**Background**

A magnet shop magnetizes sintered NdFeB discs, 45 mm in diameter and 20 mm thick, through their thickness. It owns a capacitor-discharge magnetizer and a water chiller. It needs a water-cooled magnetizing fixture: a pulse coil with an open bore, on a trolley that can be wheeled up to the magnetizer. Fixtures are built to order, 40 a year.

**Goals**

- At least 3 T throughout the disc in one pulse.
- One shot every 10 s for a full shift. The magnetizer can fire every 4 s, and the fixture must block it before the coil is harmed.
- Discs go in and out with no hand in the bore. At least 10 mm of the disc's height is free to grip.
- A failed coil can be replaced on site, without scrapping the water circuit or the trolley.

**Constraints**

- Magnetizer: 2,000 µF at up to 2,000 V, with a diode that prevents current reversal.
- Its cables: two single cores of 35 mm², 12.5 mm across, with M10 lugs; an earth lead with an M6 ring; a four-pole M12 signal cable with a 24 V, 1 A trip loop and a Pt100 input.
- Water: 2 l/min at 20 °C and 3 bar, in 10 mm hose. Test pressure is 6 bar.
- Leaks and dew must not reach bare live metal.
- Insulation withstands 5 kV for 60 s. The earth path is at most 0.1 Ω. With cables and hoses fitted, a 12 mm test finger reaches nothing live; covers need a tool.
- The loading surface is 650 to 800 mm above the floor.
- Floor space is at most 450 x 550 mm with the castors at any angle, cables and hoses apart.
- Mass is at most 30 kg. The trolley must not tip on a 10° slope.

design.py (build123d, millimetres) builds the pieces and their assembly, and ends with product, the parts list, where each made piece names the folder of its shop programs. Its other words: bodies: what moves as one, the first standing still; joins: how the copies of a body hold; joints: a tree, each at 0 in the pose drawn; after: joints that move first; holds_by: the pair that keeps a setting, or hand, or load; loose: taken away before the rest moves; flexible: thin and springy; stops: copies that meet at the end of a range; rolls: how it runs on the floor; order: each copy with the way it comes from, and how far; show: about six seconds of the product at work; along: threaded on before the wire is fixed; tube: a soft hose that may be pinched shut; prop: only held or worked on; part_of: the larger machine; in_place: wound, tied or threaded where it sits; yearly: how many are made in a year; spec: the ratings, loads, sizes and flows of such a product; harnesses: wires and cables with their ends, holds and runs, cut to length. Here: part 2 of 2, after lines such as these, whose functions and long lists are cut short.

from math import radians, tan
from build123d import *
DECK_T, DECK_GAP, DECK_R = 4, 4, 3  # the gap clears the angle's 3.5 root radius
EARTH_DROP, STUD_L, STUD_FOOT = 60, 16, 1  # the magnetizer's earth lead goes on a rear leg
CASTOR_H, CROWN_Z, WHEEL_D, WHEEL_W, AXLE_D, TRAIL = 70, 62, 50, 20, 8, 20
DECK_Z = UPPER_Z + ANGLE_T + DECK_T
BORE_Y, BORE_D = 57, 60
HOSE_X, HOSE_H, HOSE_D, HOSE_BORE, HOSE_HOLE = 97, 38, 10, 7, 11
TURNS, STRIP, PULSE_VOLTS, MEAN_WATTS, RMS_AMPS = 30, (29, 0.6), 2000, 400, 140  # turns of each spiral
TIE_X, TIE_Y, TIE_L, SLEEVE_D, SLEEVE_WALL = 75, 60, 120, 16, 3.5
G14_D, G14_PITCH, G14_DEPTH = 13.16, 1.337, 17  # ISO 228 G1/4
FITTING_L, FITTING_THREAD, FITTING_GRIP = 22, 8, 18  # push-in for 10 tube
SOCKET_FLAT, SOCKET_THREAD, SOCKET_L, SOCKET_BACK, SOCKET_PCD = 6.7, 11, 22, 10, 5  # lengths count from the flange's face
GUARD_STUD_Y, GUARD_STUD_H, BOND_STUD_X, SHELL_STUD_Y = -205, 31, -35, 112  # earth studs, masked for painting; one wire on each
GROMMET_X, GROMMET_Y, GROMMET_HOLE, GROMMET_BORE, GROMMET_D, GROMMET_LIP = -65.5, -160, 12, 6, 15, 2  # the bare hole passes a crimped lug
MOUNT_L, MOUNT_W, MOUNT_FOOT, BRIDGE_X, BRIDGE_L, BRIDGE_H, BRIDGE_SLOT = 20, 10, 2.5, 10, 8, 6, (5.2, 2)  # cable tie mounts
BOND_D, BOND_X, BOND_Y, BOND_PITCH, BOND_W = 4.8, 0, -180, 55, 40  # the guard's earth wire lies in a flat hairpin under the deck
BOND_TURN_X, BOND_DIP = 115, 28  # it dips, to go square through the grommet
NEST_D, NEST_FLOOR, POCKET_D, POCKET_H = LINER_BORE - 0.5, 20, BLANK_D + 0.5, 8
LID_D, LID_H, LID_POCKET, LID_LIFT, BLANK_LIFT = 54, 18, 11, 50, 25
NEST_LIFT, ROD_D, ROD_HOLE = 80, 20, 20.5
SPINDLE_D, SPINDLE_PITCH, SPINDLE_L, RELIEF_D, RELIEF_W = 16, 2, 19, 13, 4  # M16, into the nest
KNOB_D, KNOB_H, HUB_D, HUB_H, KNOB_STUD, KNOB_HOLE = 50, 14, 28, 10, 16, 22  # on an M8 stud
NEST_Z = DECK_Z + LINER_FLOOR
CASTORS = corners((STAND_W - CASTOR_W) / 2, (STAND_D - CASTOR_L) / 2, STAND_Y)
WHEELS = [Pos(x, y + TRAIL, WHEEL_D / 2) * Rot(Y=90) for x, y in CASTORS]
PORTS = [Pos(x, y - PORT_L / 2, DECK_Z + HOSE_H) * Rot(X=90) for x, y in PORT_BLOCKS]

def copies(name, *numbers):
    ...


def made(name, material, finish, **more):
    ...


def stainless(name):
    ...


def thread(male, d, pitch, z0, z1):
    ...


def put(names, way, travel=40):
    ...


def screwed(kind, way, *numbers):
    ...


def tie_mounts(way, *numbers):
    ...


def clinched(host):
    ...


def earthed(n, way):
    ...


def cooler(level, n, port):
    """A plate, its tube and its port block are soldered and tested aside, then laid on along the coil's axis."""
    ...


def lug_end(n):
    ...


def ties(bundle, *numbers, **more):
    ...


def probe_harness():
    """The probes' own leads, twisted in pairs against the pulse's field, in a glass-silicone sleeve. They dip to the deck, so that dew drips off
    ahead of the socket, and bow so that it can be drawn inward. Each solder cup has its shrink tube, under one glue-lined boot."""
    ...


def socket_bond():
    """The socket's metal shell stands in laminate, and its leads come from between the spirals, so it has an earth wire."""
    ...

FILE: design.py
def guard_bond():
    """Sized for the whole bank's discharge, and crimped on the bench with its grommet on it. Tie 1 stays shut; the others are releasable.
    Open, they give the slack to lay the guard on its back on the top plate; shut, they keep that slack away from the terminals."""
    low = DECK_Z - DECK_T - BRIDGE_H - BOND_D / 2
    turn = [BOND_TURN_X, BOND_Y + BOND_W / 2, low]
    climb = [[BOND_X - MOUNT_L, BOND_Y + BOND_W, low], *[[GROMMET_X, GROMMET_Y, DECK_Z + h] for h in (-BOND_DIP, GUARD_STUD_H)]]
    return {"name": "Guard bond", "after": "Earth nut-2",
            "ends": {"deck": lug_end(1), "guard": lug_end(2)},
            "holds": {**ties(BOND_D, 1), **ties(BOND_D, 2, 3, 4, after="Guard screw-1")},
            "runs": [["deck", 29.5, "tie 1", BOND_PITCH, "tie 2", 120, turn, "tie 3", BOND_PITCH, "tie 4"],
                     {"via": ["tie 4", 153, *climb, "guard"], "dressed": True}],
            "wires": [["PE", "deck.1", "guard.1", "6 mm2 flex green-yellow"]]}


ABOVE, BELOW, LEFT, RIGHT, AHEAD, BEHIND = [0, 0, 1], [0, 0, -1], [-1, 0, 0], [1, 0, 0], [0, -1, 0], [0, 1, 0]
STEEL, BLACK, ORANGE, GLASS_EPOXY, WHITE = "mild steel S235", "black paint", "#d06408 plastic", "#b9c27a plastic", "white plastic"
FOUR = (1, 2, 3, 4)
CLINCHED = {"Post-1": (1, 6), "Post-2": (2, 7), "Post-3": (4, 8), "Post-4": (3, 5), "Top rail-1": (9, 11), "Top rail-2": (10, 12)}
STAND_CORNERS = [(1, "Cross rail-1", 2), (2, "Cross rail-1", 1), (3, "Cross rail-2", 1), (4, "Cross rail-2", 2),  # leg, rail across, long rail
                 (1, "Cross rail-3", 4), (2, "Cross rail-3", 3), (3, "Half rail-1", 3), (4, "Half rail-2", 4)]
CASTOR_KINDS = {"Front": "swivel plate castor, iron wheel 50, 40 kg", "Rear": "swivel plate castor with total brake, iron wheel 50, 40 kg"}
CASTOR_UNITS = [(f"{end.lower()} {side}", f"{end} castor {{}}-{n}") for end in CASTOR_KINDS for n, side in ((1, "left"), (2, "right"))]

product = {
    "name": "Water-cooled magnetizing fixture",
    "yearly": 40,
    "part_of": "capacitor-discharge magnetizer",  # which has the switch, the fuses, the pulse cables, the signal cable and the earth lead
    "pieces": {
        **made("Cross rail", STEEL, BLACK), **made("Half rail", STEEL, BLACK), **made("Long rail", STEEL, BLACK), **made("Leg", STEEL, BLACK),
        **made("Deck", STEEL, BLACK), **made("Post", STEEL, BLACK), **made("Top rail", STEEL, BLACK),
        **made("Top plate", "phenolic laminate", ORANGE), **made("Front panel", "phenolic laminate", ORANGE),
        **made("Rear panel", "phenolic laminate", ORANGE), **made("Side panel", "phenolic laminate", "black plastic"),
        **made("Terminal block", "phenolic laminate", "black plastic"), **made("Cable cleat", "phenolic laminate", "black plastic"),
        **made("Guard", "stainless steel 304", "stainless steel"),
        **made("Former", "filament-wound GRP", GLASS_EPOXY), **made("Casing ring", "filament-wound GRP", GLASS_EPOXY),
        **made("Sleeve", "filament-wound GRP", GLASS_EPOXY), **made("Cheek", "G10 laminate", GLASS_EPOXY),
        **made("Winding", "copper winding", "copper"), **made("Potting", "cast epoxy", "brown plastic"),
        **made("Left busbar", "copper ETP", "tin"), **made("Right busbar", "copper ETP", "tin"),
        **made("Crossover", "copper ETP", "copper"), **made("Separator", "G10 laminate", GLASS_EPOXY),
        **made("Thermal pad", "silicone", "grey rubber"), **made("Port block", "brass C360", "brass"),
        **made("Cooling plate", "copper", "copper"), **made("Lower cooling tube", "copper", "copper"), **made("Upper cooling tube", "copper", "copper"),
        **made("Liner", "acetal (POM)", WHITE), **made("Nest lid", "acetal (POM)", WHITE),
        **made("Nest", "acetal (POM)", WHITE, threads=thread(False, SPINDLE_D, SPINDLE_PITCH, NEST_FLOOR, 0)),
        **made("Ejector rod", "acetal (POM)", WHITE, threads=thread(True, SPINDLE_D, SPINDLE_PITCH, RELIEF_W, SPINDLE_L)),
        "Ejector knob": {"bought": "mushroom knob 50 with stud M8 x 16", "material": "bakelite", "finish": "black plastic",
                         "threads": thread(True, 8, 1.25, 0, KNOB_STUD)},
        **{f"{side} bar tape": {"bought": "self-amalgamating high-voltage tape, half-lapped to 1 thick, 20 kV", "material": "rubber EPDM",
                                "finish": "black rubber"} for side in ("Left", "Right")},
        "Grommet": {"bought": "grommet for a 12 hole in 4 plate, bore 6", "material": "rubber EPDM", "finish": "black rubber"},
        "Union": {"bought": "plastic push-in union for 8 tube, 10 bar", "material": "acetal (POM)", "finish": "grey plastic"},
        "Magnet blank": {"bought": "unmagnetized NdFeB disc 45 x 20", "finish": "nickel", "grams": 240, "prop": True},
        **{f"{end} castor {part}": {"bought": name, "material": material, "finish": finish} for end, name in CASTOR_KINDS.items()
           for part, material, finish in (("plate", STEEL, BLACK), ("fork", STEEL, BLACK), ("wheel", "cast iron", BLACK))},
        "Earth stud": {"bought": "flanged weld stud M6 x 16", "material": "stainless steel 304", "threads": thread(True, 6, 1, STUD_FOOT, STUD_L)},
        "Earth washer": stainless("ISO7089 M6"), "Earth nut": stainless("ISO4032 M6"),
        "Earth spring washer": {"bought": "DIN137 M6", "material": "stainless spring steel 301", "finish": "stainless steel"},
        "Earth lug": {"bought": "crimp ring terminal M6 for 4 to 6 mm2, DIN 46234", "material": "copper", "finish": "tin"},
        "Earth tag": {"bought": "earth tag M16 with an angled 6.3 tab", "material": "brass C260", "finish": "tin"},
        "Cable tie mount": {"bought": "screw-down cable tie mount M4, for ties to 4.8", "material": "PA6", "finish": "black plastic"},
        "Mount screw": stainless("ISO7380 M4x6"),
        "Tie bolt": stainless(f"ISO4762 M8x{TIE_L}"), "Tie washer": stainless("ISO7089 M8"), "Tie nut": stainless("ISO7040 M8"),
        "Terminal bolt": stainless("ISO4017 M10x20"), "Terminal washer": stainless("ISO7089 M10"), "Spring washer": {"bought": "DIN137 M10"},
        "Terminal nut": {"bought": "ISO4032 M10", "material": "brass C360", "finish": "brass"},
        "Panel screw": stainless("ISO7380 M6x16"), "Panel washer": stainless("ISO7089 M6"), "Clinch nut": {"bought": "CLINCH M6"},
        "Fixing screw": stainless("ISO7380 M5x16"), "Fixing washer": stainless("ISO7089 M5"),
        "Cleat screw": stainless("ISO7380 M5x30"), "Cleat washer": stainless("ISO7089 M5"),
        "Toothed washer": stainless("toothed lock washer M5, DIN 6798 A"), "Wide washer": stainless("wide washer M5, ISO 7093"),
        "Guard screw": stainless("ISO7380 M4x6"),
        "Push-in fitting": {"bought": "push-in fitting G1/4 with O-ring for 10 tube, 16 bar", "material": "brass C360", "finish": "nickel",
                            "threads": thread(True, G14_D, G14_PITCH, 0, -FITTING_THREAD)},
        "Hose": {"bought": "polyurethane hose 10 x 7, 8 bar", "material": "TPU", "finish": "clear", "flexible": True, "tube": HOSE_D},
        "Thermal switch": {"bought": "winding thermal switch 80 C, normally closed, 24 V 1 A, in a 5 kV sleeve", "finish": WHITE, "grams": 3},
        "Temperature sensor": {"bought": "Pt100 winding temperature sensor, in a 5 kV sleeve", "finish": WHITE, "grams": 3},
        "Signal socket": {"bought": "M12 panel connector, male, 4 pins, rear mounting, solder cups, 24 V", "finish": "nickel", "grams": 18,
                          "threads": thread(True, 16, 1.5, 0, SOCKET_THREAD)},
        "Socket nut": {"bought": "lock nut M16 x 1.5", "material": "brass C360", "finish": "nickel", "threads": thread(False, 16, 1.5, 0, 3)},
        "Warning label": {"bought": "self-adhesive high-voltage label 80 x 50", "material": "PVC", "finish": WHITE},
    },
    "bodies": {
        "frame": [], "nest": ["Nest-1", "Ejector rod-1", "Ejector knob-1"], "blank": ["Magnet blank-1"], "lid": ["Nest lid-1"],
        **{f"{name} {part}": [unit.format(part)] for name, unit in CASTOR_UNITS for part in ("fork", "wheel")},
    },
    "joins": [
        # MIG welds, dressed flush where a panel lies on them
        *[[cross, f"Long rail-{long}", "weld"] for _, cross, long in STAND_CORNERS],
        *[[f"Leg-{n}", rail, "weld"] for n, cross, long in STAND_CORNERS for rail in (cross, f"Long rail-{long}")],
        *[["Deck-1", other, "weld"] for other in ["Cross rail-3", *copies("Half rail", 1, 2), *copies("Long rail", 3, 4), *copies("Post", *FOUR)]],
        *[[f"Post-{n}", f"Top rail-{m}", "weld"] for n, m in ((1, 1), (4, 1), (2, 2), (3, 2))],
        *[[unit.format("plate"), f"Long rail-{m}", "weld"] for (_, unit), m in zip(CASTOR_UNITS, (2, 1, 2, 1))],
        # Stud welds
        *[[f"Earth stud-{n}", host, "weld"] for n, host in enumerate(["Leg-3", "Deck-1", "Guard-1", "Deck-1"], 1)],
        # Clinched before welding
        *[[f"Clinch nut-{n}", host, "press"] for host, numbers in CLINCHED.items() for n in numbers],
        # Silver braze by torch, on free strip: the inner ends before winding, the outer ends before the last turn is laid
        *[["Crossover-1", spiral, "solder"] for spiral in copies("Winding", 1, 2)],
        ["Left busbar-1", "Winding-2", "solder"], ["Right busbar-1", "Winding-1", "solder"],
        # Soft solder
        *[["Lower cooling tube-1", other, "solder"] for other in ("Cooling plate-1", "Port block-2")],
        *[["Upper cooling tube-1", other, "solder"] for other in ("Cooling plate-2", "Port block-1")],
        # Epoxy
        ["Crossover-1", "Former-1", "glue"], *[["Cheek-1", sleeve, "glue"] for sleeve in copies("Sleeve", *FOUR)],
        *[["Potting-1", other, "glue"] for other in ["Thermal switch-1", "Temperature sensor-1"]],
        *[["Potting-1", other, "glue"] for name in ("Winding", "Separator", "Casing ring") for other in copies(name, 1, 2)],
        # Self-adhesive
        ["Warning label-1", "Guard-1", "glue"], *[[f"{side} bar tape-1", f"{side} busbar-1", "glue"] for side in ("Left", "Right")],
        # Sprung into its hole
        ["Grommet-1", "Deck-1", "snap"],
        *[["Hose-1", fitting, "press"] for fitting in copies("Push-in fitting", 1, 2)],
        *[["Union-1", f"{level} cooling tube-1", "press"] for level in ("Lower", "Upper")],
    ],
    "joints": [
        {"name": "nest", "type": "slide", "on": "frame", "moves": "nest", "at": [0, BORE_Y, NEST_Z], "axis": ABOVE, "range": [0, NEST_LIFT], "holds_by": "hand"},
        {"name": "blank", "type": "slide", "on": "nest", "moves": "blank", "at": [0, BORE_Y, NEST_Z], "axis": ABOVE, "range": [0, BLANK_LIFT],
         "after": {"nest": NEST_LIFT}, "loose": True},
        {"name": "lid", "type": "slide", "on": "blank", "moves": "lid", "at": [0, BORE_Y, NEST_Z], "axis": ABOVE, "range": [0, LID_LIFT],
         "after": {"nest": NEST_LIFT}, "loose": True},
        *[{"name": f"{name} swivel", "type": "hinge", "on": "frame", "moves": f"{name} fork", "at": [x, y, CROWN_Z], "axis": ABOVE}
          for (name, _), (x, y) in zip(CASTOR_UNITS, CASTORS)],
        *[{"name": f"{name} wheel", "type": "hinge", "on": f"{name} fork", "moves": f"{name} wheel", "at": place.position, "axis": RIGHT}
          for (name, _), place in zip(CASTOR_UNITS, WHEELS)],
    ],
    "stops": [{"joint": "nest", "at": 0, "between": ["Nest-1", "Liner-1"]}, {"joint": "nest", "at": NEST_LIFT, "between": ["Ejector knob-1", "Liner-1"]},
              {"joint": "blank", "at": 0, "between": ["Magnet blank-1", "Nest-1"]}, {"joint": "lid", "at": 0, "between": ["Nest lid-1", "Magnet blank-1"]}],
    "rolls": {"along": AHEAD, "wheels": [[f"{name} wheel", unit.format("wheel")] for name, unit in CASTOR_UNITS]},
    "harnesses": [probe_harness(), socket_bond(), guard_bond()],
    "order": [
        put(copies("Cross rail", 1, 2), ABOVE), put(["Long rail-1"], RIGHT), put(["Long rail-2"], LEFT), put(copies("Leg", *FOUR), ABOVE),
        put(["Cross rail-3", *copies("Half rail", 1, 2)], ABOVE), put(copies("Long rail", 3, 4), ABOVE), put(["Deck-1"], ABOVE),
        *[step for host in CLINCHED for step in (clinched(host), put(["@" + host.lower()], ABOVE))],
        put(["Earth stud-4"], ABOVE), put(["Earth stud-1"], BEHIND), put(["Earth stud-2"], BELOW),
        *[put([unit.format(part) for part in ("plate", "fork", "wheel")], BELOW) for _, unit in CASTOR_UNITS],
        *tie_mounts(BELOW, *FOUR), *earthed(2, BELOW), *earthed(1, BEHIND),
        put(["Grommet-1"], ABOVE, 10), *tie_mounts(ABOVE, 5, 6), *earthed(4, ABOVE),
        put(["Terminal block-1"], ABOVE), *screwed("Fixing", BELOW, *FOUR), put(copies("Terminal nut", 1, 2), ABOVE),
        {"group": "coil", "steps": [
            {"put": ["Crossover-1"]}, {"put": copies("Winding", 1, 2), "in_place": "wound"}, put(["Left busbar-1", "Right busbar-1"], AHEAD),
            put(["Separator-1"], LEFT, 70), put(["Separator-2"], RIGHT, 70), put(["Former-1"], ABOVE, 90),
            {"put": ["Left bar tape-1", "Right bar tape-1"], "in_place": "wound"}, put(["Thermal switch-1", "Temperature sensor-1"], RIGHT),
            put(["Casing ring-1"], BELOW, 60), put(["Casing ring-2"], ABOVE, 60), {"put": ["Potting-1"], "in_place": "poured"}]},
        put(["Cheek-1"], ABOVE, 130), put(copies("Sleeve", *FOUR), ABOVE, 110), *cooler("Lower", 1, 2), put(["Union-1"], ABOVE),
        put(["Thermal pad-1"], ABOVE, 110), put(["@coil"], ABOVE, 130), put(["Thermal pad-2"], ABOVE),
        *cooler("Upper", 2, 1), put(["Cheek-2"], ABOVE),
        put(copies("Tie washer", *FOUR), ABOVE), put(copies("Tie bolt", *FOUR), ABOVE, 130),
        put(copies("Tie washer", 5, 6, 7, 8), BELOW), put(copies("Tie nut", *FOUR), BELOW),
        put(copies("Toothed washer", *FOUR), BELOW, 10), put(copies("Fixing screw", 5, 6, 7, 8), BELOW, 30),
        put(copies("Wide washer", 1, 2), ABOVE, 10), put(copies("Fixing screw", 9, 10), ABOVE, 30),
        *[put(copies(name, 1, 2), ABOVE) for name in ("Terminal washer", "Spring washer", "Terminal bolt")],
        put(["Cable cleat-1"], ABOVE), put(["Cable cleat-2"], ABOVE), *screwed("Cleat", ABOVE, 1, 2, 3),
        put(["Liner-1"], ABOVE, 130),
        put(["Rear panel-1"], ABOVE, 130), *screwed("Panel", BEHIND, 3, 4),
        {"group": "socket", "steps": [{"put": ["Signal socket-1"]}, put(["Earth tag-1"], BEHIND, 25)]},
        put(["@socket"], AHEAD, 25), put(["Socket nut-1"], BEHIND, 20),
        put(["Front panel-1"], ABOVE, 130), *screwed("Panel", AHEAD, 1, 2),
        put(copies("Side panel", 1, 2), ABOVE, 130), *screwed("Panel", LEFT, 5, 6), *screwed("Panel", RIGHT, 7, 8),
        put(["Top plate-1"], ABOVE), *screwed("Panel", ABOVE, 9, 10, 11, 12),
        {"group": "guard", "steps": [{"put": ["Guard-1"]}, put(["Earth stud-3"], RIGHT, 20), *earthed(3, RIGHT)]},
        put(["@guard"], ABOVE, 50), put(copies("Guard screw", *FOUR), ABOVE), put(["Warning label-1"], ABOVE),
        put(["Hose-1"], AHEAD),
        {"group": "ejector", "steps": [{"put": ["Nest-1"]}, put(["Ejector rod-1"], BELOW)]},
        put(["@ejector"], ABOVE, 210), put(["Ejector knob-1"], BELOW), put(["Magnet blank-1"], ABOVE, 90), put(["Nest lid-1"], ABOVE, 90),
    ],
    "show": [
        {"move": {"roll": 150}, "seconds": 1}, {"move": {"nest": NEST_LIFT}, "seconds": 1}, {"move": {"lid": LID_LIFT}, "seconds": 0.5},
        {"move": {"blank": BLANK_LIFT}, "seconds": 0.5}, {"move": {"blank": 0}, "seconds": 0.5}, {"move": {"lid": 0}, "seconds": 0.5},
        {"move": {"nest": 0}, "seconds": 1}, {"move": {"roll": 0}, "seconds": 1},
    ],
    "spec": {
        "volts": PULSE_VOLTS, "watts": MEAN_WATTS,
        "mates": [["Port block-1", "G1/4 port"], ["Port block-2", "G1/4 port"], ["Push-in fitting-1", "push-in 10"],
                  ["Push-in fitting-2", "push-in 10"], ["Signal socket-1", "M12 male"], ["Terminal nut-1", "M10"], ["Terminal nut-2", "M10"]],
        "flows": [{"of": "water", "bar": 6, "in": PORTS[0].position, "out": PORTS[1].position, "bore": 5}],  # test pressure; it runs at 3 bar
        "loads": [{"in": "Lower cooling tube-1", "bar": 6}, {"in": "Upper cooling tube-1", "bar": 6},
                  {"in": "Casing ring-1", "bar": 55}],
    },
}
